**To:** Connector design
**Subject:** 2x1 stacked SFP+ cage with press-fit connector

Makers of switches and routers need two SFP or SFP+ ports in the width of one. We will supply a shielded cage, one port above the other, with its connector, pressed into a finished board without solder. Plan for 200,000 a year.

**It must fit**
- Modules to SFF-8432: 13.55 x 8.55 mm, 47.5 ±0.2 mm from stop to rear, with a triangular latch post 2.65 x 2.6 x 0.65 mm. Either way up is acceptable.
- Module cards to SFF-8071: 9.2 x 1.0 ±0.1 mm, 20 pads each.
- A panel opening of 16.0 x 25.7 mm, its lower edge 0.75 mm below the board's top face. The cage must ground to the panel, with no open gap above 5 mm along the edge.
- Boards 1.6 mm thick or more. The hole pattern and the board's front edge are ours to specify.

**Targets**
- At most 70 mm from mouth to rear, and 30 g.
- A latched module holds against a 90 N pull, and 180 N does no damage.
- A module goes in with at most 40 N and, unlatched, comes out with at most 11.5 N, for 100 matings, without tools.
- 10 Gb/s a port over 100 ±10 ohm pairs. Power contacts carry 0.5 A at 3.3 V, with at most 35 milliohm from card to board.
- Each module gives off 1.5 W. The host's air crosses from side to side at 1.5 m/s and reaches 85 °C.
- Plastics to UL 94 V-0.
- Factory cost of USD 3.50 or less, without tooling.

**Our means**
We have presses, moulding, reel and barrel plating, wire forming, laser and resistance welding, a toolroom and automated assembly. Outside suppliers offer die casting, turning, machining, elastomer gaskets, heat treatment and printed circuits.

The designer's answer:

## What the panel opening leaves

Positions below run from the rear cover's inner face (x) and the roof's outside (z). The board's top face is at z = 24.2.

The opening is 16.0 wide and a port 14.0, so each side has 1.0 mm for both wall and panel contact. I give 0.25 to the wall and 0.75 to the ground fingers. The same 0.75 above and below makes the cage 25.7 − 1.5 = 24.2 high. Two ports of 8.95, roof and floor of 0.25 and two decks of 0.4 leave 5.0 mm between the decks.

The load cases are:
- a 180 N pull on one latch
- a 40 N push from a module
- the force of pressing 40 tails and 13 cage pins into the board

## Four choices that set the layout

| Question | Chosen | Alternative | Why it loses |
|---|---|---|---|
| Shield | folded 0.25 sheet | cast zinc, 0.8 walls | 0.2 a side is left for panel contact; roof, floor and sides weigh 4,740 mm² x 0.8 x 0.0066 = 25 g of the 30 |
| Lower module | upside down, both latches facing the middle | same way up as the upper one | its latch would move 0.65 down into the 0.75 gap that the ground fingers need |
| Board tails | eight rows of five | four rows of ten | holes of 0.46 at a pitch of 0.8 leave 0.34 between them; at 1.6 they leave 1.14 |
| Contact support | ten moulded wafers | bare contacts stitched into one body | long legs in air run at about 126 ohm (estimate) |

Eight rows at 1.45 take 10.15 mm of depth against 4.35 for four. The 70 mm limit allows that.

The mouth stands 48.0 ahead of the housing's face, and the longest module reaches 47.7 behind the mouth. Of the 0.3 between them, I allow 0.1 for the shell from its tabs to the mouth, 0.05 for the housing from its stops to its face, and 0.05 for the play at those stops. That is 0.2, so 0.1 stays free. If the tolerances took more than 0.3, such a module could strike the housing before it reached its stop.

## Holding a module against 180 N

The divider is a U on its side: two decks joined by a nose. Each deck has a latch tongue 18 mm long, 5.1 wide and 0.4 thick. It stands 0.6 into the port, so it follows the module through its 0.4 of play. The post must push it back 0.6 + 0.65 = 1.25 mm. That costs 3 x 125,000 x 0.2 x 1.25 / 18² = 290 MPa, so I ask for half-hard nickel silver, which yields near 500.

Under the pull, the metal beside the triangular hole is 0.93 wide a side after the corner radii: 180 / (2 x 0.93 x 0.4) = 242 MPa. The load then passes through four folded tabs into slits in the shell's sides, and on to the board through the cage pins. The rear cover hands a share to the housing's two posts.

## Forty contacts without a bent leg

Each contact is cut flat from 0.2 phosphor bronze, with its right angle in the outline, so nothing is folded. The card beam is 7.5 long and tapers from 0.6 to 0.26. A centred card spreads it by 0.38. At about 1.55 N/mm that gives 0.59 N and, near the root, about 370 MPa.

The longest path is about 21 milliohm in the 0.6 x 0.2 run and 9 in beam and tail. This leaves 5 for the contact faces.

A signal pair in solid plastic would run near 66 ohm (estimate). Air slots in the wafers alternate with plastic to bring the average near 100. Both legs of a pair jog by the same amount, in opposite directions, so their lengths match.

## Grounding, air and noise

Two identical straps close round the nose, each with 4 + 3 + 3 arched fingers. Using one strap twice saves a die, which serves the cost aim. The crests stand 0.98 off the cage, and the panel presses them in by 0.23. The widest gap between fingers is 3.2 mm, round a corner.

Vents of 2.0 mm in roof and sides let the host's air in; floor and rear have holes of the same size. They are a thirtieth of the 60 mm wavelength at 5 GHz.

## Pressing it into the board

The tool pushes on the roof, the roof on the housing's flat top, and the housing on the wafers. Cage and connector therefore seat together.

Posts 4.0 long enter before the pins (2.8) and tails (2.1), and line them up. The eyes spring in: tails are 0.56 wide for 0.46 holes, and cage pins about 1.2 for 1.05 holes. The pressing force, and how the posts and rear cover bear a module's 40 N push, have yet to be worked out.

## Materials and processes

At 200,000 a year, dies and moulds pay for every piece.

| Piece | Count | Material | Process | What it asks of the shape |
|---|---|---|---|---|
| Shell, bottom plate, rear cover | 1 each | nickel silver 0.25, nickel plated | progressive die | one thickness, reliefs beside tabs, open corners |
| Divider | 1 | nickel silver 0.4, nickel plated | progressive die; tabs folded in the cage | springs cut free before forming |
| EMI strap | 2 | phosphor bronze 0.08, nickel plated | progressive die | 0.2 bend radius |
| Housing | 1 | PPS-GF40 | injection moulding, two slides | 0.5° draft, cored sides |
| Wafers A and B | 5 each | PPS-GF40 | moulded over four contacts | no undercuts, clean beams and tails |
| Contacts, eight shapes | 40 | phosphor bronze 0.2 | stamped flat, then plated | flat outline |

The beams get gold for 100 matings and the tails tin; the parts list names only the tin. PPS is V-0 and stands 85 °C. It costs less than LCP, which the price aim favours. We buy strip, resin and plating metals, but no finished parts.

## Order of assembly

1. Spring the shell's sides apart, put in the divider and close them over its straight tabs.
2. Snap on the bottom plate and laser-spot it near the mouth.
3. Slide on both straps from the front, spot them and fold the divider's tabs over.
4. Stack the ten wafers in a nest and push the housing on until all ten hooks catch.
5. Slide the connector in from the rear. The shell's four tabs stop it.
6. Snap on the rear cover, which traps it.

## Check against the brief

| Target | Verdict |
|---|---|
| Modules and cards | Met at nominal sizes: ports 14.0 x 8.95, card slots 9.5 x 1.25 at the entry and 9.4 x 1.15 at the floor, for cards up to 1.1 thick; the mould must hold that last 0.05. Met in length: the longest module ends 0.3 ahead of the housing, and tolerances take 0.2 of that |
| Panel opening, gap up to 5 mm | To be tested: 3.2 mm if every finger touches |
| 70 mm, 30 g | Met: 61.75 mm, about 23 g |
| Hold 90 N; 180 N without damage | Not met yet: the cage pins bend first, and the tongue yields round its hole, see below; to be tested once both are changed |
| 40 N in, 11.5 N out | To be tested; sliding friction is about 20 x 0.59 x 0.3 + 5 x 0.9 x 0.3 = 5 N |
| 100 matings, without tools | To be tested; the module's own bail has to free the tongue |
| 100 ±10 ohm, 10 Gb/s | To be tested; estimate 92 to 110 ohm |
| 35 milliohm at 0.5 A | To be tested; 30 in the metal |
| Cooling at 1.5 W a module | To be tested; in air of 85 °C the modules run hotter still, so the buyer must say what their cases may reach |
| V-0 | Not shown yet: the resin is V-0, but the grade's listing must reach down to the 0.28 of plastic beside the wafers' contacts |
| Board of 1.6 mm | Met: the tails are widest about 1 mm down and the cage pins 1.3 |
| USD 3.50 | Not costed; stamping, one strap used twice and PPS serve it |

**Weak spots**
- If one deck's four tabs take 180 N alone, they bear on the slits with 180 / (4 x 0.4 x 0.25) = 450 MPa. The hole's corners also yield locally. The tongue must be wider there; a sum for 180 N has yet to say how much.
- The cage pins bend at about 50 N together (estimate). The posts must carry the rest, but they have 0.05 of play in their holes and the pins have none. The shell therefore needs a firmer hold on the board, for the full 180 N.
- The tongue has no stop. A tool that pushes it beyond about 2 mm will set it, so one must be added between the decks.
- The fingers take a set beyond about 0.35 mm (estimate), so 0.23 leaves little for errors of position. These must be added up; beyond 0.12 the fingers have to be longer.
- The board must end before the lower strap at x = 50.9, only 0.57 ahead of the last plated holes. Our board drawing must fix both.
- The wafer stack cannot be carried until the housing is on, so it has to stay in its nest.
- The housing's thicker sides may sink beside the posts; if first mouldings do, they need wider coring.

**Open points**

The model that follows doesn't have these yet, and all three hold up its release:
- the shell's hold on the board
- the strength of the tongue round its hole
- a stop for each tongue

design.py (build123d, millimetres) builds the pieces and their assembly, and ends with product, the parts list, where each made piece names the folder of its shop programs. Its other words: bodies: what moves as one, the first standing still; joins: how the copies of a body hold; flexible: thin and springy; order: each copy with the way it comes from, and how far; show: about six seconds of the product at work; stands: false if it is held, hung or bolted down; mounted: what a wall, door or bench holds; set: formed after fitting; part_of: the larger machine; limbs: a latch, tab or flap that bends as part of its piece; yearly: how many are made in a year; spec: the ratings, loads, sizes and flows of such a product.

FILE: design.py
"""All pieces share one frame: x = 0 inside the rear cover, y = 0 in the middle, z = 0 on the outside of the roof."""
from math import asin, cos, degrees, pi, radians, tan

from build123d import *


# Cage
T, R = 0.25, 0.25  # sheet, and its inside bend radius
PORT_W, PORT_H = 14.0, 8.95  # SFP cage, SFF-8432
L, W, H = 61.5, PORT_W + 2 * T, 24.2
MID, DECK = H / 2, T + PORT_H
LAP = 0.05  # play under a flange and in a slot
SEAT = 0.1  # a wall ends this far from the sheet whose bend rests on it
RELIEF, PUNCH_R = 0.3, 0.12
LUG_W = 1.7  # lugs that locate the rear cover and the divider's nose

# Vents
VENT, VENT_Y = 2.0, 3.9
VENT_XS, BETWEEN_XS = (7.3, 16.2, 24.8, 33.5, 41.5), (20.6, 28.4, 37.7, 45.3)
SIDE_VENTS = {2.3: (*VENT_XS[2:], 49.5), 6.1: BETWEEN_XS, 11.9: VENT_XS, 17.6: VENT_XS, 20.2: (11.5, *BETWEEN_XS)}  # z: x
ROOF_PITCH, ROOF_ROWS = 8.5, (((0,), 6.9, 6), ((-VENT_Y, VENT_Y), 11.0, 5))  # y, first x, count
PLATE_VENTS = (38.5, 5.6)  # x of the middle one, step to the other four
DECK_VENT = (44.5, 4.9)
COVER_VENT_PITCH = 8.1

# Eye-of-needle cage pins, for plated holes of 1.05
PIN_XS, COVER_PIN_PITCH = [18.8 + 7.75 * k for k in range(5)], 3.9
PIN_H, PIN_BULGE, PIN_SHOULDER = 2.8, 1.3, 1.6
PIN_SIDE = ((0.35, 0), (0.35, 0.25, 0.2), (0.74, PIN_BULGE, 1.8), (0.12, PIN_H, 0.1))
PIN_EYE = ((0, 0.1, 0.11), (0.37, PIN_BULGE, 1.5), (0, 2.5, 0.11), (-0.37, PIN_BULGE, 1.5))

# Shell
BARB_H = 0.3
KEY_TABS, KEY_W, KEY_WINDOW = ((5.5, 6.65), (10.3, 3.8)), 3.1, 1.6  # tabs that hold the housing: rear edge and underside
KEY_Y = 5.8  # how far in they reach

# Bottom plate
PLATE_REAR, PLATE_NOSE_W = 14.4, 14.4
FLANGE_FRONT, FLANGE_Z, FLANGE_R = 48.8, 21.4, 1.9
EAR_XS, EAR_W, EAR_Z = (24.7, 40.3), 3.9, 20.4
PLATE_BARB_Z, PLATE_BARB = 21.9, (1.3, 1.0)  # width, length
PIN_SLOT, SLOT_Y, SLOT_Z = 2.0, 6.85, 23.4
REST_X, REST_W = 20.8, 1.3  # a tab that rests on the wall; it ends where the fold begins

# Rear cover
COVER_FLANGE, COVER_CORNER = 5.0, 0.45
SIDE_FLANGE_ZS, ROOF_FLANGE_W = (2.05, 23.6), 9.8  # the flanges' free edges
COVER_BARB_X, COVER_BARB_ZS, ROOF_BARB_X, COVER_BARB = 2.3, (4.7, 17.4), 2.9, (1.6, 1.4)

# Divider
DECK_T, DECK_R = 0.4, 0.32
DECK_W, DECK_REAR = PORT_W - 2 * LAP, 23.5
TAB_XS, TAB_W, TAB_FOLD, TAB_LEAD = (34.1, 47.7), 1.8, 0.9, 0.2  # each tab leaves at its deck's level and folds outward
NOTCH_W, NOTCH_DEPTH = 5.8, 1.1
TONGUE_W, TONGUE_ROOT, TONGUE_KNEE = 5.1, 41.8, 59.75
TONGUE_RISE, LIP_END, LIP_FALL = 1.9, 60.5, 45
LATCH_X, LATCH_W, LATCH_L, LATCH_R = L - 2.4, 3.5, 4.0, 0.25  # for the SFP latch post, 2.65 x 2.6 x 0.65, 2.5 behind the mouth
COMB_N, COMB_W, COMB_PITCH = 5, 1.2, 1.6  # ground springs under the module
COMB_ROOT, COMB_KNEE, COMB_RISE, COMB_FALL = 37.0, 25.0, 3, 35

# EMI straps
STRAP_T, STRAP_R, STRAP_PLAY, STRAP_SEAM = 0.08, 0.2, 0.02, 0.1
STRAP_FRONT, BAND_REAR, WING_REAR, WING_Z, WING_R = 60.6, 50.9, 45.4, 5.5, 0.4
STRAP_BARB_X, STRAP_BARB_Z, STRAP_BARB = 51.0, 5.9, (1.2, 1.0)
FINGER_ROOT, FINGER_SLIT, FINGER_WINDOW = 59.3, 59.9, 54.2
FINGER_RISE, FINGER_FALL = (2.45, 28), (2.4, 12)  # length and angle of each slope
FINGER_ARCH, FINGER_TIP_R = 5.0, 0.5  # a panel opening of 16.0 x 25.7 presses each crest by about 0.25
ROOF_FINGERS, SIDE_FINGERS = (4, 3.35), (3, 3.45)  # count, pitch
LIFT = 1.0

# Housing
DRAFT, WALL = 0.5, 0.8
HOUSING_W, HOUSING_FACE = PORT_W - 2 * LAP, L - 48.0  # an SFP module stops on the mouth, and ends 47.5 +-0.2 behind it; 0.3 is left for tolerances
HOUSING_ROOF, TRACK_H = 1.9, 0.45  # inside of its roof; tracks for the shell's tabs
CARD_ZS = (DECK - 2.9, H - DECK + 2.9)  # middle of each module's card, SFF-8432
NOSE_FRONT, NOSE_W, NOSE_H = 22.8, 11.2, 4.7  # it passes inside the module's rear
CARD_SLOT, CARD_DEPTH, FUNNEL = (9.5, 1.25), 6.0, 0.45  # for the SFF-8071 card, 9.2 x 1.0 +-0.1; 1.15 high at its floor
GROOVE, GROOVE_LEAD, BEAM_ROOM = (0.36, 1.0), (0.6, 0.3), (8.3, 2.9)  # the lead-in's width and length
POCKET_XS, POCKET_Y, POCKET_Z = ((3.7, 7.5), (10.2, HOUSING_FACE + WALL)), 5.35, 9.5
POSTS, POST_D, POST_H, POST_TIP_D, POST_TIP_H = ((1.4, -5.4), (8.85, 5.4)), 1.5, 4.0, 0.9, 1.1  # for plain holes of 1.55

# Wafers
WAFERS, PITCH, STAGGER = 10, 0.8, 0.4
WAFER_T = PITCH - 0.02  # the housing sets the pitch, so errors of thickness don't add up
STACK_W, WAFER_FRONT = WAFERS * PITCH + STAGGER, HOUSING_FACE - WALL
WAFER_REAR = 1.1  # a full wall behind the last tail
TOOTH_L, TOOTH_H, TOOTH_TAPER = 0.4, 2.0, 15  # teeth in the housing's front wall: a B wafer stands between two, an A wafer behind each
SPUR_L, SPUR_H, SPUR_TAPER = 2.5, 0.6, 3  # a spur on each A wafer, in a notch of the housing's roof
HEEL_Z, WAFER_KEY, KEY_TIP = 14.0, 2.8, HOUSING_FACE + 1  # the heel bears on the rear cover; key and hook pass the housing's face
HOOK_ROOT, HOOK_T, HOOK_BARB, HOOK_PLAY = 7.8, 0.7, 0.35, 0.02
PINCH_D = 1.0  # a pin holds the second contact in the mould
AIR_W, AIR_XS = 1.2, (3.6, 11.0)  # air slots keep the signal pairs near 100 ohm
AIR_Z, AIR_L, AIR_PITCH = 6.2, 4.7, 5.5  # short ribs share the plastic out evenly along the longest run
AIR_ZS = [(0, AIR_Z + k * AIR_PITCH, AIR_Z + k * AIR_PITCH + AIR_L) for k in range(3)] + [(3, 19.1, 22.2)]  # row, from, to
INSERT_PLAY = 0.02

# Contacts: kind 0 (A) and kind 1 (B) wafers alternate, and so do their tails
ROWS = [(card, side) for card in CARD_ZS for side in (-1, 1)]  # the four rows of beams, from roof to board
TAIL_X, TAIL_PITCH, TAIL_H, TAIL_NECK, TAIL_BULGE = 2.1, 1.45, 2.1, 0.34, 1.05
TAIL_SIDE = ((TAIL_NECK / 2, 0), (TAIL_NECK / 2, 0.35), (0.33, TAIL_BULGE, 1.8), (0.13, 1.85), (0.08, TAIL_H))  # for plated holes of 0.46 +-0.05
TAIL_EYE = ((0, 0.22, 0.03), (0.16, TAIL_BULGE, 1.7), (0, 1.8, 0.03), (-0.16, TAIL_BULGE, 1.7))  # it spans all that is wider than the hole
CONTACT_T, TRACE_W, KNEE_R = 0.2, 0.6, 0.25  # in C51100 bronze the longest contact has 30 milliohm
PAIR_Y, PAIR_RIB = 3 * PITCH, 13.0  # pins 12 and 13, 18 and 19; a rib of the housing runs back so far between their beams, and keeps them near 100 ohm
JOG_Z = 22.3  # a pair runs side by side down to here, then parts evenly toward its tails: both are of one length
BEAM_ROOT = 0.6  # off the card's middle, as are the beam's corners; the card spreads each beam by 0.38, and by 0.2 at least
BEAM = ((19.0, 0.6, 0.5), (20.2, 0.05, 0.6), (21.3, 0.62, 0.1), (21.2, 0.82, 0.1), (20.2, 0.34, 0.3), (19.05, 0.86, 0.8), (16.6, 1.03))


def outline(*corners):
    """A face through corners (u, v) or (u, v, radius)."""
    with BuildSketch() as face:
        with BuildLine():
            Polyline(*[(round(c[0], 6), round(c[1], 6)) for c in corners], close=True)
        make_face()
        for u, v, r in [c for c in corners if sum(c[2:])]:
            fillet(face.vertices().sort_by_distance((u, v, 0))[0], r)
    return face.sketch


def span(u0, u1, v0, v1, r=0):
    return outline((u0, v0, r), (u1, v0, r), (u1, v1, r), (u0, v1, r))


def symmetric(side):
    return outline(*side, *[(-u, *rest) for u, *rest in reversed(side)])


def bent(t, *corners):
    """The section of a sheet along its centre line; each bend is (u, v, inside radius)."""
    points = [Vector(c[:2]) for c in corners]
    normals = [(b - a).normalized().rotate(Axis.Z, 90) for a, b in zip(points, points[1:])]
    left, right = [], []
    for point, corner, n, m in zip(points, corners, [normals[0], *normals], [*normals, normals[-1]]):
        shift, turn = (n + m) * (t / 2 / (1 + n.dot(m))), n.cross(m).Z
        left.append((point.X + shift.X, point.Y + shift.Y, *[r + t * (turn < 0) for r in corner[2:]]))
        right.append((point.X - shift.X, point.Y - shift.Y, *[r + t * (turn > 0) for r in corner[2:]]))
    return outline(*left, *reversed(right))


def channel(t, r, width, floor, rim):
    """The section of a U, width inside, from the inside of its floor to its rim."""
    u, v = (width + t) / 2, floor - t / 2 * (1 if rim > floor else -1)
    return bent(t, (-u, rim), (-u, v, r), (u, v, r), (u, rim))


def cage_pin():
    return symmetric(PIN_SIDE) - outline(*PIN_EYE)


def five_vents(x, step):
    return [(x, 0)] + [(x + a * step, b * VENT_Y) for a in (-1, 1) for b in (-1, 1)]


def side_barbs(places, toward, size):
    """Barbs on both sides of the shell: a plane (z out of the wall, y toward the barb's tip), width and length."""
    return [(Plane((x, s * W / 2, z), Vector(toward).cross(Vector(0, s, 0)), (0, s, 0)), *size) for x, z in places for s in (-1, 1)]


COVER_BARBS = side_barbs([(COVER_BARB_X, z) for z in COVER_BARB_ZS], (1, 0, 0), COVER_BARB)
COVER_BARBS += [(Plane((ROOF_BARB_X, 0, 0), (0, 1, 0), (0, 0, -1)), *COVER_BARB)]
PLATE_BARBS = side_barbs([(x, PLATE_BARB_Z) for x in EAR_XS], (0, 0, -1), PLATE_BARB)
STRAP_BARBS = side_barbs([(STRAP_BARB_X, z) for z in (STRAP_BARB_Z, H - STRAP_BARB_Z)], (-1, 0, 0), STRAP_BARB)
BARBS = COVER_BARBS + PLATE_BARBS + STRAP_BARBS
FINGER_BANKS = {  # the inside of each face of a strap, with z outward
    "middle": (Plane((0, 0, -STRAP_PLAY), (1, 0, 0), (0, 0, -1)), *ROOF_FINGERS),
    "left": (Plane((0, -W / 2 - STRAP_PLAY, MID / 2), (1, 0, 0), (0, -1, 0)), *SIDE_FINGERS),
    "right": (Plane((0, W / 2 + STRAP_PLAY, MID / 2), (1, 0, 0), (0, 1, 0)), *SIDE_FINGERS),
}


def barb_rise(length):
    return degrees(asin(BARB_H / length))


def barb(width, length):
    tip = length * (cos(radians(barb_rise(length))) - 0.5)
    with BuildPart() as part:
        with BuildSketch(Plane.YZ):
            add(outline((-length / 2, -T), (tip, BARB_H - T), (tip, BARB_H), (-length / 2, 0)))
        extrude(amount=width / 2, both=True)
    return part.part


def window(width, length, depth):
    with BuildPart() as part:
        with BuildSketch():
            Rectangle(width, length)
        extrude(amount=depth)
    return part.part


def catches(barbs):
    """The windows by which a flange snaps over these barbs."""
    return [plane * window(width + 4 * LAP, length + 2 * LAP, 2 * T) for plane, width, length in barbs]


def make_shell(barbs=True):
    edge, wall = H - T - SEAT, (W - T) / 2
    with BuildPart() as shell:
        with BuildSketch(Plane.YZ.offset(-T)):
            add(channel(T, R, PORT_W, T, H + PIN_H))
        extrude(amount=L + T)
        with BuildSketch(Plane.XZ):  # outline of the sides, with lug and pins
            add(span(SEAT, L, 0, edge))
            add(span(SEAT, PLATE_REAR - SEAT, edge, H))
            add(span(PIN_XS[0], REST_X + REST_W / 2, edge, H - T))
            add(span(PIN_XS[-1], L, edge, H - T))
            add(span(-T, SEAT, MID - LUG_W / 2, MID + LUG_W / 2))
            with Locations([(x, H) for x in PIN_XS]):
                add(span(-PIN_SHOULDER / 2, PIN_SHOULDER / 2, edge - H, 0))
                add(cage_pin())
            with Locations([(x, z) for z, xs in SIDE_VENTS.items() for x in xs]):
                Circle(VENT / 2, mode=Mode.SUBTRACT)
            with Locations([(x, MID + s * (MID - DECK - DECK_T / 2 + LAP)) for x in TAB_XS for s in (-1, 1)]):  # slits for the divider
                Rectangle(TAB_W + 2 * LAP, DECK_T + 3 * LAP, mode=Mode.SUBTRACT)
            with Locations((L, MID)):
                Rectangle(2 * DECK_T, LUG_W + 2 * LAP, mode=Mode.SUBTRACT)
            for x, z in KEY_TABS:
                add(span(x - RELIEF, x + KEY_W + RELIEF, z - KEY_WINDOW, z + T + R + RELIEF / 2, PUNCH_R), mode=Mode.SUBTRACT)
        extrude(amount=W, both=True, mode=Mode.INTERSECT)
        for x, z in KEY_TABS:
            with BuildSketch(Plane.YZ.offset(x)):
                add(bent(T, (wall, z + T + R + RELIEF), (wall, z + T / 2, R), (KEY_Y, z + T / 2)))
                mirror(about=Plane.YZ)
            extrude(amount=KEY_W)
        with BuildSketch():  # the roof's lug
            add(span(-T, SEAT, -LUG_W / 2, LUG_W / 2))
        extrude(amount=T)
        with Locations([(x + k * ROOF_PITCH, y, T) for ys, x, count in ROOF_ROWS for y in ys for k in range(count)]):
            Hole(VENT / 2, depth=T)
        if barbs:
            add([plane * window(width, length, -T) for plane, width, length in BARBS], mode=Mode.SUBTRACT)
            add([plane * barb(width, length) for plane, width, length in BARBS])
    return shell.part


def make_bottom_plate():
    with BuildPart() as plate:
        with BuildSketch(Plane.YZ.offset(PLATE_REAR)):
            add(channel(T, R, W + 2 * LAP, H - T, EAR_Z))
        extrude(amount=FLANGE_FRONT - PLATE_REAR)
        with BuildSketch(Plane.XZ):  # outline of the flanges
            add(outline((PLATE_REAR, H), (PLATE_REAR, FLANGE_Z), (FLANGE_FRONT, FLANGE_Z, FLANGE_R), (FLANGE_FRONT, H)))
            for x in EAR_XS:
                add(span(x - EAR_W / 2, x + EAR_W / 2, EAR_Z, PLATE_BARB_Z, PUNCH_R))
        extrude(amount=W, both=True, mode=Mode.INTERSECT)
        with BuildSketch(Plane.XY.offset(SLOT_Z)):  # slots for the pins
            with Locations([(x, 0) for x in PIN_XS[:-1]]):
                add(span(-PIN_SLOT / 2, PIN_SLOT / 2, SLOT_Y, W))
            add(span(PIN_XS[0], REST_X + REST_W / 2 + RELIEF, SLOT_Y, W))
            mirror(about=Plane.XZ)
        extrude(amount=H - SLOT_Z, mode=Mode.SUBTRACT)
        with BuildSketch(Plane.XY.offset(H - T)):  # the floor at the mouth, and the tabs that rest on the sides
            add(span(FLANGE_FRONT, L, -SLOT_Y, SLOT_Y))
            add(span(PIN_XS[-1] + PIN_SLOT / 2, L, -PLATE_NOSE_W / 2, PLATE_NOSE_W / 2))
            with Locations((REST_X, 0)):
                Rectangle(REST_W, W + 2 * (LAP - R))
        extrude(amount=T)
        with Locations([(x, y, H) for x, y in five_vents(*PLATE_VENTS)]):
            Hole(VENT / 2, depth=T)
        add(catches(PLATE_BARBS), mode=Mode.SUBTRACT)
    return plate.part


def make_rear_cover():
    half, outside = W / 2 - COVER_CORNER, W / 2 + LAP + T
    with BuildPart() as cover:
        with BuildSketch(Plane.XY.offset(COVER_CORNER)):
            add(channel(T, R, W + 2 * LAP, 0, COVER_FLANGE), rotation=-90)
        extrude(amount=H - COVER_CORNER)
        with BuildSketch(Plane.XZ):  # flange over the roof
            add(bent(T, (-T / 2, COVER_CORNER), (-T / 2, -LAP - T / 2, R), (COVER_FLANGE, -LAP - T / 2)))
        extrude(amount=half, both=True)
        with BuildSketch(Plane.XZ):  # slanted ends of the flanges
            for corner, end in zip((COVER_CORNER, H), SIDE_FLANGE_ZS):
                add(outline((R, corner), (COVER_FLANGE, corner), (COVER_FLANGE, end)))
        extrude(amount=outside, both=True, mode=Mode.SUBTRACT)
        with BuildSketch():
            add(outline((R, half), (COVER_FLANGE, half), (COVER_FLANGE, ROOF_FLANGE_W / 2)))
            mirror(about=Plane.XZ)
        extrude(amount=-LAP - T, mode=Mode.SUBTRACT)
        with BuildSketch(Plane.YZ.offset(-T)):  # slots for the shell's lugs, and vents
            Rectangle(LUG_W + 2 * LAP, 2 * COVER_CORNER)
            with Locations((0, MID)):
                with GridLocations(2 * outside, 0, 2, 1):
                    Rectangle(2 * (outside - half), LUG_W + 2 * LAP)
                with GridLocations(COVER_VENT_PITCH, COVER_VENT_PITCH, 2, 3):
                    Circle(VENT / 2)
                with GridLocations(0, COVER_VENT_PITCH, 1, 2):
                    Circle(VENT / 2)
        extrude(amount=T + COVER_CORNER, mode=Mode.SUBTRACT)
        with BuildSketch(Plane.YZ), Locations((0, H)), GridLocations(COVER_PIN_PITCH, 0, 3, 1):
            add(cage_pin())
        extrude(amount=-T)
        add(catches(COVER_BARBS), mode=Mode.SUBTRACT)
    return cover.part


def leaf(root, knee, end, rise, fall):
    """The section of a spring cut from the upper deck: it rises into the port from root to knee, and falls to its end."""
    z, start = DECK + DECK_T / 2, root + (RELIEF if end < root else -RELIEF)
    crest = z - abs(knee - root) * tan(radians(rise))
    return bent(DECK_T, (start, z), (root, z, DECK_R), (knee, crest, DECK_R), (end, crest + abs(end - knee) * tan(radians(fall))))


def tab(under, folded):
    """A tab of the upper deck, folded over the shell and what lies under it; its corners lead it into the slit."""
    y, z = W / 2 + STRAP_PLAY + under + DECK_T / 2, DECK + DECK_T / 2
    path = [(y, z, DECK_R), (y, z - TAB_FOLD)] if folded else [(y + TAB_FOLD - (2 - pi / 2) * (DECK_R + DECK_T / 2), z)]
    with BuildPart() as part:
        with BuildSketch(Plane.YZ):
            add(bent(DECK_T, (DECK_W / 2 - T, z), *path))
        extrude(amount=TAB_W / 2, both=True)
        chamfer(part.faces().sort_by_distance((0, *path[-1]))[0].edges().sort_by(SortBy.LENGTH)[:2], TAB_LEAD)
        mirror(about=Plane.XZ)
    return part.part


def make_divider(folded=True):
    z, comb = DECK + DECK_T / 2, (COMB_N + 1) * COMB_PITCH - COMB_W
    with BuildPart() as divider:
        with BuildSketch(Plane.XZ):  # upper deck, and half of the nose
            add(bent(DECK_T, (DECK_REAR, z), (L - DECK_T / 2, z, DECK_R), (L - DECK_T / 2, MID)))
        extrude(amount=DECK_W / 2, both=True)
        with BuildSketch(Plane.YZ.offset(L)):  # lugs in the notches of the shell's mouth
            add(span(-W / 2 - STRAP_T, W / 2 + STRAP_T, MID - LUG_W / 2, MID))
        extrude(amount=-DECK_T)
        with BuildSketch(Plane.XY.offset(DECK)):  # room for the springs, and vents
            add(span(TONGUE_ROOT - RELIEF, L + T, -NOTCH_W / 2, NOTCH_W / 2, PUNCH_R))
            add(span(DECK_REAR - T, COMB_ROOT + RELIEF, -comb / 2, comb / 2, PUNCH_R))
            with Locations([(DECK_VENT[0], s * DECK_VENT[1]) for s in (-1, 1)]):
                Circle(VENT / 2)
        extrude(amount=NOTCH_DEPTH, mode=Mode.SUBTRACT)
        with BuildSketch(Plane.XZ):  # latch tongue
            add(leaf(TONGUE_ROOT, TONGUE_KNEE, LIP_END, TONGUE_RISE, LIP_FALL))
        extrude(amount=TONGUE_W / 2, both=True)
        with BuildSketch(Location((TONGUE_ROOT, 0, z), (0, TONGUE_RISE, 0))), Locations((LATCH_X - TONGUE_ROOT, 0)):
            add(outline((0, -LATCH_W / 2, LATCH_R), (0, LATCH_W / 2, LATCH_R), (-LATCH_L, 0, LATCH_R)))
        extrude(amount=DECK_T, both=True, mode=Mode.SUBTRACT)
        with BuildSketch(*[Plane.XZ.offset((k - (COMB_N - 1) / 2) * COMB_PITCH) for k in range(COMB_N)]):  # ground springs
            add(leaf(COMB_ROOT, COMB_KNEE, DECK_REAR + RELIEF, COMB_RISE, COMB_FALL))
        extrude(amount=COMB_W / 2, both=True)
        add([Pos(x, 0, 0) * tab(under, folded) for x, under in zip(TAB_XS, (0, STRAP_T))])  # the front ones lie on the straps
        mirror(about=Plane.XY.offset(MID))
    return divider.part

def finger(width):
    """One arched finger of a strap whose inside lies on z = 0."""
    (up, rise), (down, fall) = FINGER_RISE, FINGER_FALL
    crest = Vector(FINGER_ROOT, STRAP_T / 2) + Vector(-up, 0).rotate(Axis.Z, -rise)
    tip = crest + Vector(-down, 0).rotate(Axis.Z, fall)
    with BuildPart() as part:
        with BuildSketch(Plane.XZ):
            add(bent(STRAP_T, (FINGER_SLIT, STRAP_T / 2), (FINGER_ROOT, STRAP_T / 2, STRAP_R), (crest.X, crest.Y, FINGER_ARCH), (tip.X, tip.Y)))
        extrude(amount=width / 2, both=True)
        fillet(part.edges().filter_by(Axis.Y, reverse=True).sort_by(Axis.X)[:2], FINGER_TIP_R)
    return part.part

def make_emi_strap():
    seam = MID - STRAP_SEAM / 2
    with BuildPart() as strap:
        with BuildSketch(Plane.YZ.offset(WING_REAR)):
            add(channel(STRAP_T, STRAP_R, W + 2 * STRAP_PLAY, -STRAP_PLAY, seam))
        extrude(amount=STRAP_FRONT - WING_REAR)
        with BuildSketch(Plane.XZ):  # outline of the wings, slit for the divider's tabs
            add(outline((STRAP_FRONT, -T), (STRAP_FRONT, seam), (WING_REAR, seam, WING_R), (WING_REAR, WING_Z), (BAND_REAR, 2 * STRAP_R), (BAND_REAR, -T)))
            add(span(WING_REAR, TAB_XS[1] + TAB_W / 2 + LAP, DECK - DECK_R, DECK + DECK_T + 3 * LAP), mode=Mode.SUBTRACT)
        extrude(amount=W, both=True, mode=Mode.INTERSECT)
        add(catches(STRAP_BARBS[:2]), mode=Mode.SUBTRACT)
        for plane, count, pitch in FINGER_BANKS.values():
            half = (count * pitch + RELIEF) / 2
            with BuildSketch(plane):
                add(span(FINGER_WINDOW, FINGER_SLIT, -half, half, PUNCH_R))
            extrude(amount=STRAP_T, mode=Mode.SUBTRACT)
            with Locations(plane), GridLocations(0, pitch, 1, count):
                add(finger(pitch - RELIEF))
    return strap.part


def wafer_y(k):
    return (k - (WAFERS - 1) / 2) * PITCH


def row_y(row):
    """How far a row's contact lies off the middle of its wafer."""
    return STAGGER / 2 * (-1) ** row


def side_pockets():
    with BuildPart() as pockets:
        with BuildSketch(Plane.XY.offset(H)):
            add([span(x0, x1, POCKET_Y, W) for x0, x1 in POCKET_XS])
            mirror(about=Plane.XZ)
        extrude(amount=POCKET_Z - H, taper=DRAFT)
    return pockets.part


def make_housing():
    card_floor, cards = NOSE_FRONT - CARD_DEPTH, [(0, z) for z in CARD_ZS]
    grooves = [(wafer_y(k) + row_y(row), z + side * (BEAM_ROOM[1] - GROOVE[1]) / 2) for row, (z, side) in enumerate(ROWS) for k in range(WAFERS)]
    wafers_a = [wafer_y(k) for k in range(1, WAFERS, 2)]
    with BuildPart() as housing:
        with BuildSketch(Plane.XY.offset(T)):  # its flat top lies on the shell's roof, which presses it into the board
            with Locations((HOUSING_FACE / 2, 0)):
                Trapezoid(HOUSING_W, HOUSING_FACE, 90 - DRAFT, rotation=-90)
        extrude(amount=H - T)
        chamfer(housing.faces().sort_by(Axis.Z)[0].edges().filter_by(Axis.Y, reverse=True), R + T)
        add(side_pockets(), mode=Mode.SUBTRACT)
        with BuildSketch(Plane.YZ.offset(HOUSING_FACE)), Locations(cards):  # noses
            Rectangle(NOSE_W, NOSE_H)
        extrude(amount=NOSE_FRONT - HOUSING_FACE, taper=DRAFT)
        with BuildSketch(Plane.YZ.offset(WAFER_FRONT)):  # pocket for the wafers
            add(span(-STACK_W / 2 - LAP, STACK_W / 2 + LAP, HOUSING_ROOF, H))
        extrude(amount=-WAFER_FRONT, taper=-DRAFT, mode=Mode.SUBTRACT)
        with BuildSketch(Plane.XY.offset(H)):  # two parallel lands hold the stack at its tails
            add(outline((0, STACK_W / 2 + RELIEF), (WALL, STACK_W / 2), (WAFER_FRONT, STACK_W / 2), (WAFER_FRONT, STACK_W / 2 + RELIEF)))
            mirror(about=Plane.XZ)
        extrude(amount=-TOOTH_H)
        with BuildSketch(Plane.YZ.offset(WAFER_FRONT)):  # teeth, at the roof and at the board
            with Locations([(y + row_y(row), z) for y in wafers_a for row, z in ((0, HOUSING_ROOF + TOOTH_H / 2 - RELIEF), (3, H - TOOTH_H / 2))]):
                Rectangle(PITCH, TOOTH_H)
        extrude(amount=-TOOTH_L, taper=TOOTH_TAPER)
        with BuildSketch(Plane.YZ.offset(SPUR_L + LAP)), Locations([(y + row_y(0), HOUSING_ROOF) for y in wafers_a]):  # notches for the spurs
            Rectangle(PITCH, 2 * (SPUR_H + LAP))
        extrude(amount=-SPUR_L - LAP, taper=-SPUR_TAPER, mode=Mode.SUBTRACT)
        with BuildSketch(Plane.YZ.offset(WAFER_FRONT)), Locations((0, MID)):  # window for the keys and hooks
            Rectangle(STACK_W + 2 * LAP, WAFER_KEY + 2 * HOOK_PLAY)
        extrude(amount=WALL, mode=Mode.SUBTRACT)
        with BuildSketch(Plane.YZ.offset(card_floor)), Locations(cards):  # room for the beams
            Rectangle(*BEAM_ROOM)
        extrude(amount=WAFER_FRONT - card_floor, taper=-DRAFT, mode=Mode.SUBTRACT)
        with BuildSketch(Plane.YZ.offset(NOSE_FRONT)), Locations(cards):  # card slots
            Rectangle(*CARD_SLOT)
        extrude(amount=-CARD_DEPTH, taper=DRAFT, mode=Mode.SUBTRACT)
        with BuildSketch(Plane.YZ.offset(NOSE_FRONT)), Locations(cards):  # their funnels
            Rectangle(*[size + 2 * FUNNEL for size in CARD_SLOT])
        extrude(amount=-1.5 * FUNNEL, taper=45, mode=Mode.SUBTRACT)
        with BuildSketch(*[Plane.XY.offset(z).shift_origin((0, y, z)) for y, z in grooves]):  # a groove for each beam, with a lead-in at the rear
            add(symmetric(((GROOVE_LEAD[0] / 2, card_floor), (GROOVE[0] / 2, card_floor + GROOVE_LEAD[1]), (GROOVE[0] / 2, NOSE_FRONT))), rotation=-90)
        extrude(amount=GROOVE[1] / 2, both=True, mode=Mode.SUBTRACT)
        for row in (0, 3):  # the rib of each signal pair runs on behind the card, to a lead-in of its own
            (z, side), half, tip = ROWS[row], (PITCH - GROOVE[0]) / 2, (PITCH - GROOVE_LEAD[0]) / 2
            with BuildSketch(Plane.XY.offset(z + side * BEAM_ROOT)), Locations([(0, s * PAIR_Y + row_y(row)) for s in (-1, 1)]):
                add(symmetric(((tip, PAIR_RIB), (half, PAIR_RIB + GROOVE_LEAD[1]), (half, card_floor + GROOVE_LEAD[1]))), rotation=-90)
            extrude(amount=side * GROOVE[1])
        for x, z in KEY_TABS:  # tracks for the shell's tabs; their ends stop the housing
            with BuildSketch(Plane.YZ.offset(x - LAP)):
                add(span(KEY_Y - LAP, W, z - LAP, z - LAP + TRACK_H))
                mirror(about=Plane.YZ)
            extrude(amount=HOUSING_FACE - x + LAP, taper=-DRAFT, mode=Mode.SUBTRACT)
        with BuildSketch(Plane.XY.offset(H)), Locations(POSTS):  # guide posts
            Circle(POST_D / 2)
        extrude(amount=POST_H - POST_TIP_H)
        with Locations([(x, y, H + POST_H - POST_TIP_H / 2) for x, y in POSTS]):
            Cone(POST_D / 2, POST_TIP_D / 2, POST_TIP_H)
    return housing.part


def tail_x(row, kind):
    return TAIL_X + (2 * row + kind) * TAIL_PITCH


def knee(row):
    """Where a row's contacts turn from the card toward the board."""
    z, side = ROWS[row]
    return tail_x(row, 0) + TAIL_PITCH / 2, z + side * (BEAM_ROOT + TRACE_W / 2)


def embedded(row, kind, play=0):
    """The outline of a contact inside its wafer."""
    (x, z), r, jog = knee(row), KNEE_R - play, (TAIL_PITCH + TAIL_NECK - TRACE_W) / 2
    foot = x - (-1) ** kind * jog
    return bent(TRACE_W + 2 * play, (WAFER_FRONT, z), (x, z, r), (x, JOG_Z, r), (foot, JOG_Z + jog, r), (foot, H))


def make_contact(row, kind):
    z, side = ROWS[row]
    beam = (WAFER_FRONT, BEAM_ROOT), *BEAM, (WAFER_FRONT, BEAM_ROOT + TRACE_W)
    with BuildPart() as contact:
        with BuildSketch(Plane.XZ.offset(-row_y(row))):
            add(outline(*[(u, z + side * v, *r) for u, v, *r in beam]))
            add(embedded(row, kind))
            with Locations((tail_x(row, kind), H)):
                add(symmetric(TAIL_SIDE) - outline(*TAIL_EYE))
        extrude(amount=CONTACT_T / 2, both=True)
    return contact.part


def ridge(y, *corners):
    with BuildPart() as part:
        with BuildSketch(Plane.XZ.offset(-y)):
            add(outline(*corners))
            offset(amount=STAGGER / 2, kind=Kind.INTERSECTION)
        extrude(amount=-STAGGER)
        draft(part.solid().faces().filter_by(Plane.XZ, reverse=True), Plane((0, y, 0), z_dir=(0, 1, 0)), 45)
    return part.part


def ridges(y):
    """A wafer's faces step over its first and third contact, so that each contact lies in the middle of the plastic."""
    x0, x1, x2 = [(tail_x(row, 1) + tail_x(row + 1, 0)) / 2 for row in range(3)]
    z0, z1, z2, far = CARD_ZS[0], DECK, CARD_ZS[1], 2 * H
    return [ridge(y, (-far, -far), (far, -far), (far, z0), (x0, z0), (x0, far), (-far, far)),
            ridge(y, (x1, z1), (far, z1), (far, z2), (x2, z2), (x2, far), (x1, far))]


def make_wafer(kind, rooms=True):
    back, heel, run = -(WAFER_T + STAGGER) / 2, HOUSING_ROOF - (WAFER_FRONT - LAP) * tan(radians(DRAFT)), knee(0)[1]
    hook, key, catch = MID - WAFER_KEY / 2, MID + WAFER_KEY / 2, HOUSING_FACE + HOOK_PLAY
    with BuildPart() as wafer:
        with BuildSketch(Plane.XZ.offset(-back)) as side:
            add(outline((LAP, heel), (WAFER_FRONT, HOUSING_ROOF), (WAFER_FRONT, H), (WAFER_REAR, H), (WAFER_REAR, HEEL_Z, WALL / 2), (LAP, HEEL_Z)))
            add(outline((WAFER_FRONT, hook), (catch, hook), (catch, hook - HOOK_BARB), (KEY_TIP, hook + LAP), (KEY_TIP, key - RELIEF), (catch, key), (WAFER_FRONT, key)))
            for z, end in ((hook - WALL, WAFER_FRONT), (hook + HOOK_T, KEY_TIP)):  # slots free the hook
                add(outline((HOOK_ROOT, z, RELIEF), (end, z), (end, z + WALL), (HOOK_ROOT, z + WALL, RELIEF)), mode=Mode.SUBTRACT)
            if kind == 0:  # its spur, and room for the housing's teeth
                add(span(LAP, SPUR_L, HOUSING_ROOF - SPUR_H, HOUSING_ROOF))
                for z0, z1 in ((0, HOUSING_ROOF + TOOTH_H), (H - TOOTH_H - LAP, H)):
                    add(span(WAFER_FRONT - TOOTH_L - LAP, WAFER_FRONT, z0, z1), mode=Mode.SUBTRACT)
            with Locations((knee(1)[0], MID)):
                Circle(PINCH_D / 2, mode=Mode.SUBTRACT)
            add(span(*AIR_XS, run - AIR_W / 2, run + AIR_W / 2, KNEE_R), mode=Mode.SUBTRACT)
            for row, z0, z1 in AIR_ZS:  # a full wall stays at the front, where the last beam bears
                add(span(knee(row)[0] - AIR_W / 2, min(knee(row)[0] + AIR_W / 2, WAFER_FRONT - WALL), z0, z1, KNEE_R), mode=Mode.SUBTRACT)
        extrude(amount=-WAFER_T)
        add(ridges(back + WAFER_T))
        add(ridges(back), mode=Mode.SUBTRACT)
        extrude(side.sketch, amount=-WAFER_T - STAGGER, mode=Mode.INTERSECT)
        for row in range(len(ROWS)) if rooms else ():
            with BuildSketch(Plane.XZ.offset(-row_y(row))):
                add(embedded(row, kind, INSERT_PLAY))
            extrude(amount=CONTACT_T / 2 + INSERT_PLAY, both=True, mode=Mode.SUBTRACT)
    return wafer.part


FLOOR = Pos(0, 0, LIFT)
STRAP_PLACES = FLOOR, FLOOR * Pos(0, 0, H) * Rot(180, 0, 0)

if __name__ == "__main__":
    strap = make_emi_strap()

    def stacked(part, kind):
        return [FLOOR * Pos(0, wafer_y(k), 0) * part for k in range(1 - kind, WAFERS, 2)]

    assembly = Compound(children=[
        FLOOR * make_shell(),  # Shell-1
        FLOOR * make_bottom_plate(),  # Bottom plate-1
        FLOOR * make_rear_cover(),  # Rear cover-1
        FLOOR * make_divider(),  # Divider-1
        *[place * strap for place in STRAP_PLACES],  # EMI strap
        FLOOR * make_housing(),  # Housing-1
        *stacked(make_wafer(0), 0),  # Wafer A
        *stacked(make_wafer(1), 1),  # Wafer B
        *stacked(make_contact(0, 0), 0),  # Contact A1
        *stacked(make_contact(1, 0), 0),  # Contact A2
        *stacked(make_contact(2, 0), 0),  # Contact A3
        *stacked(make_contact(3, 0), 0),  # Contact A4
        *stacked(make_contact(0, 1), 1),  # Contact B1
        *stacked(make_contact(1, 1), 1),  # Contact B2
        *stacked(make_contact(2, 1), 1),  # Contact B3
        *stacked(make_contact(3, 1), 1),  # Contact B4
    ])

SHEET = {"material": "nickel silver", "finish": "bright nickel"}
PLASTIC = {"material": "PPS-GF40", "finish": "black plastic"}
CONTACTS = {f"Wafer {kind}-{n}": [f"Contact {kind}{row}-{n}" for row in (1, 2, 3, 4)] for n in range(1, WAFERS // 2 + 1) for kind in "BA"}
PORTS = {"upper": -1, "lower": 1}  # as in use: the upper port is the one at the roof
LATCH_OPEN, LATCH_HOLDS, COMB_PRESSED, FINGER_PRESSED = 4.3, 1.3, 2.5, 7  # degrees
BEAM_SPREAD, BEAM_MOST = 2.9, 3.75  # by a card in the middle of its slot, and against one side


def deck_spring(name, side, root, tip, width, turn):
    """A spring of the upper or lower deck, which the module presses into the divider."""
    z, reach = MID + side * (MID - DECK - DECK_T / 2), 5 * T
    return {"name": name, "of": "Divider-1", "box": [[min(root, tip), -width / 2, z - reach], [max(root, tip), width / 2, z + reach]],
            "at": [root, 0, LIFT + z], "axis": [0, side if tip > root else -side, 0], "range": [0, turn]}


def finger_bank(name, n, plane, count, pitch):
    """The fingers on one face of a strap, which the panel presses toward the shell."""
    corners = [plane.from_local_coords(p) for p in ((FINGER_WINDOW + RELIEF, -count * pitch / 2, -LAP), (FINGER_ROOT, count * pitch / 2, LIFT + LAP))]
    root = Plane(STRAP_PLACES[n] * plane.location * Pos(FINGER_ROOT, 0, STRAP_T / 2))
    return {"name": name, "of": f"EMI strap-{n + 1}", "box": [list(map(min, *corners)), list(map(max, *corners))],
            "at": root.origin, "axis": -root.y_dir, "range": [0, FINGER_PRESSED]}


def contact_beam(copy, row):
    """The beam of a contact, which the module's card presses into its groove."""
    z, side = ROWS[row]
    return {"name": f"{copy} beam", "of": copy, "box": [[WAFER_FRONT, -PITCH, z - BEAM_ROOM[1] / 2], [NOSE_FRONT, PITCH, z + BEAM_ROOM[1] / 2]],
            "at": [WAFER_FRONT, 0, LIFT + knee(row)[1]], "axis": [0, -side, 0], "range": [0, BEAM_MOST]}


BEAMS = [contact_beam(copy, row) for contacts in CONTACTS.values() for row, copy in enumerate(contacts)]
FINGERS = [finger_bank(f"{port} {face} fingers", n, *bank) for n, port in enumerate(PORTS) for face, bank in FINGER_BANKS.items()]


def ports(latch, comb, beams):
    springs = {f"{port} {spring}": turn for port in PORTS for spring, turn in (("latch", latch), ("ground springs", comb))}
    return springs | {beam["name"]: beams for beam in BEAMS}


product = {
    "name": "2x1 stacked SFP+ cage with press-fit connector",
    "yearly": 200000,
    "pieces": {
        "Shell": {"folder": "shell", **SHEET},
        "Bottom plate": {"folder": "bottom_plate", **SHEET},
        "Rear cover": {"folder": "rear_cover", **SHEET},
        "Divider": {"folder": "divider", **SHEET, "set": True},
        "EMI strap": {"folder": "emi_strap", "material": "phosphor bronze", "finish": "bright nickel", "flexible": True},
        "Housing": {"folder": "housing", **PLASTIC},
        **{f"Wafer {kind}": {"folder": f"wafer_{kind.lower()}", **PLASTIC} for kind in "AB"},
        **{f"Contact {kind}{row}": {"folder": f"contact_{kind.lower()}{row}", "material": "phosphor bronze", "finish": "tin"} for kind in "AB" for row in (1, 2, 3, 4)},
    },
    "bodies": {"cage": ["Shell-1"]},
    "joins": [
        *[[copy, "Shell-1", "snap"] for copy in ("Bottom plate-1", "Rear cover-1", "EMI strap-1", "EMI strap-2")],
        # laser spots: three along each edge of the floor, from the last pin to the mouth, and one on a strap's front band at the root of each finger
        *[[copy, "Shell-1", "weld"] for copy in ("Bottom plate-1", "EMI strap-1", "EMI strap-2")],
        ["EMI strap-2", "Bottom plate-1", "weld"],
        *[[wafer, "Housing-1", "snap"] for wafer in CONTACTS],
        ["Divider-1", "Shell-1", "stake"],  # its tabs are folded over, not upset, once the straps are on
        *[[wafer, contact, "overmould"] for wafer, contacts in CONTACTS.items() for contact in contacts],
    ],
    "limbs": [
        *[deck_spring(f"{port} latch", side, TONGUE_ROOT, LIP_END + T, TONGUE_W + RELIEF, LATCH_OPEN) for port, side in PORTS.items()],
        *[deck_spring(f"{port} ground springs", side, COMB_ROOT, DECK_REAR, COMB_N * COMB_PITCH, COMB_PRESSED) for port, side in PORTS.items()],
        *FINGERS,
        *BEAMS,
    ],
    "order": [
        {"put": ["Shell-1"]},
        {"put": ["Divider-1"], "from": [0, 0, 1], "travel": 22},  # a fixture springs each side of the shell out by 1, clear of the straight tabs, and shuts it over them
        {"put": ["Bottom plate-1"], "from": [0, 0, 1], "travel": 10},
        {"put": ["EMI strap-1"], "from": [1, 0, 0], "travel": 18},
        {"put": ["EMI strap-2"], "from": [1, 0, 0], "travel": 18},
        {"group": "connector", "steps": [
            # a wafer is moulded round the four contacts of one lead frame, which is then trimmed off
            *[step for wafer, contacts in CONTACTS.items() for step in (
                {"group": f"moulded {wafer}", "steps": [{"put": contacts}, {"put": [wafer], "from": [0, 1, 0], "travel": 5}]},
                {"put": [f"@moulded {wafer}"], "from": [0, 1, 0], "travel": 5})],
            {"put": ["Housing-1"], "from": [1, 0, 0], "travel": 25}]},  # the stack stays in its nest until all ten hooks have caught
        {"put": ["@connector"], "from": [-1, 0, 0], "travel": 26},
        {"put": ["Rear cover-1"], "from": [-1, 0, 0], "travel": 8},
    ],
    "show": [
        {"move": {bank["name"]: FINGER_PRESSED for bank in FINGERS}, "seconds": 1.2},  # the panel goes on
        {"move": ports(LATCH_OPEN, COMB_PRESSED, BEAM_SPREAD), "seconds": 1.2},  # the cards spread the beams, and the modules' posts pass the lips
        {"move": ports(LATCH_HOLDS, COMB_PRESSED, BEAM_SPREAD), "seconds": 0.6},  # the tongues drop over the posts
        {"move": ports(LATCH_OPEN, COMB_PRESSED, BEAM_SPREAD), "seconds": 1.2},  # the bails release them
        {"move": ports(0, 0, 0), "seconds": 1},
        {"move": {bank["name"]: 0 for bank in FINGERS}, "seconds": 0.8},
    ],
    "stands": False, "part_of": "network switch",
    "mounted": ["Shell-1", "Rear cover-1", "Housing-1"],  # by pins and posts in the host's board, which holds the contacts' tails too
    "spec": {
        "mates": [["Shell-1", "SFP cage"]], "volts": 3.3, "grams": 23,
        "air": {"in": [0, -1, 0], "watts": 3, "rise": 15},  # two modules of 1.5 W; they plug the mouth, and the host's air reaches them by the vents
        "amps": {copy: 0.5 for copy in ("Contact A1-3", "Contact B1-3", "Contact A4-3", "Contact B4-3")},  # pins 15 and 16 of each port
        "loads": [{"on": "Divider-1", "newtons": 180, "way": [1, 0, 0], "at": [LATCH_X, 0, LIFT + DECK + DECK_T / 2 - (LATCH_X - TONGUE_ROOT) * tan(radians(TONGUE_RISE))]},  # twice the 90 N that a latch must hold, and without damage
                  {"on": "Housing-1", "newtons": 40, "way": [-1, 0, 0]}],  # a module pushed home, as if its card passed on the whole push
    },
}
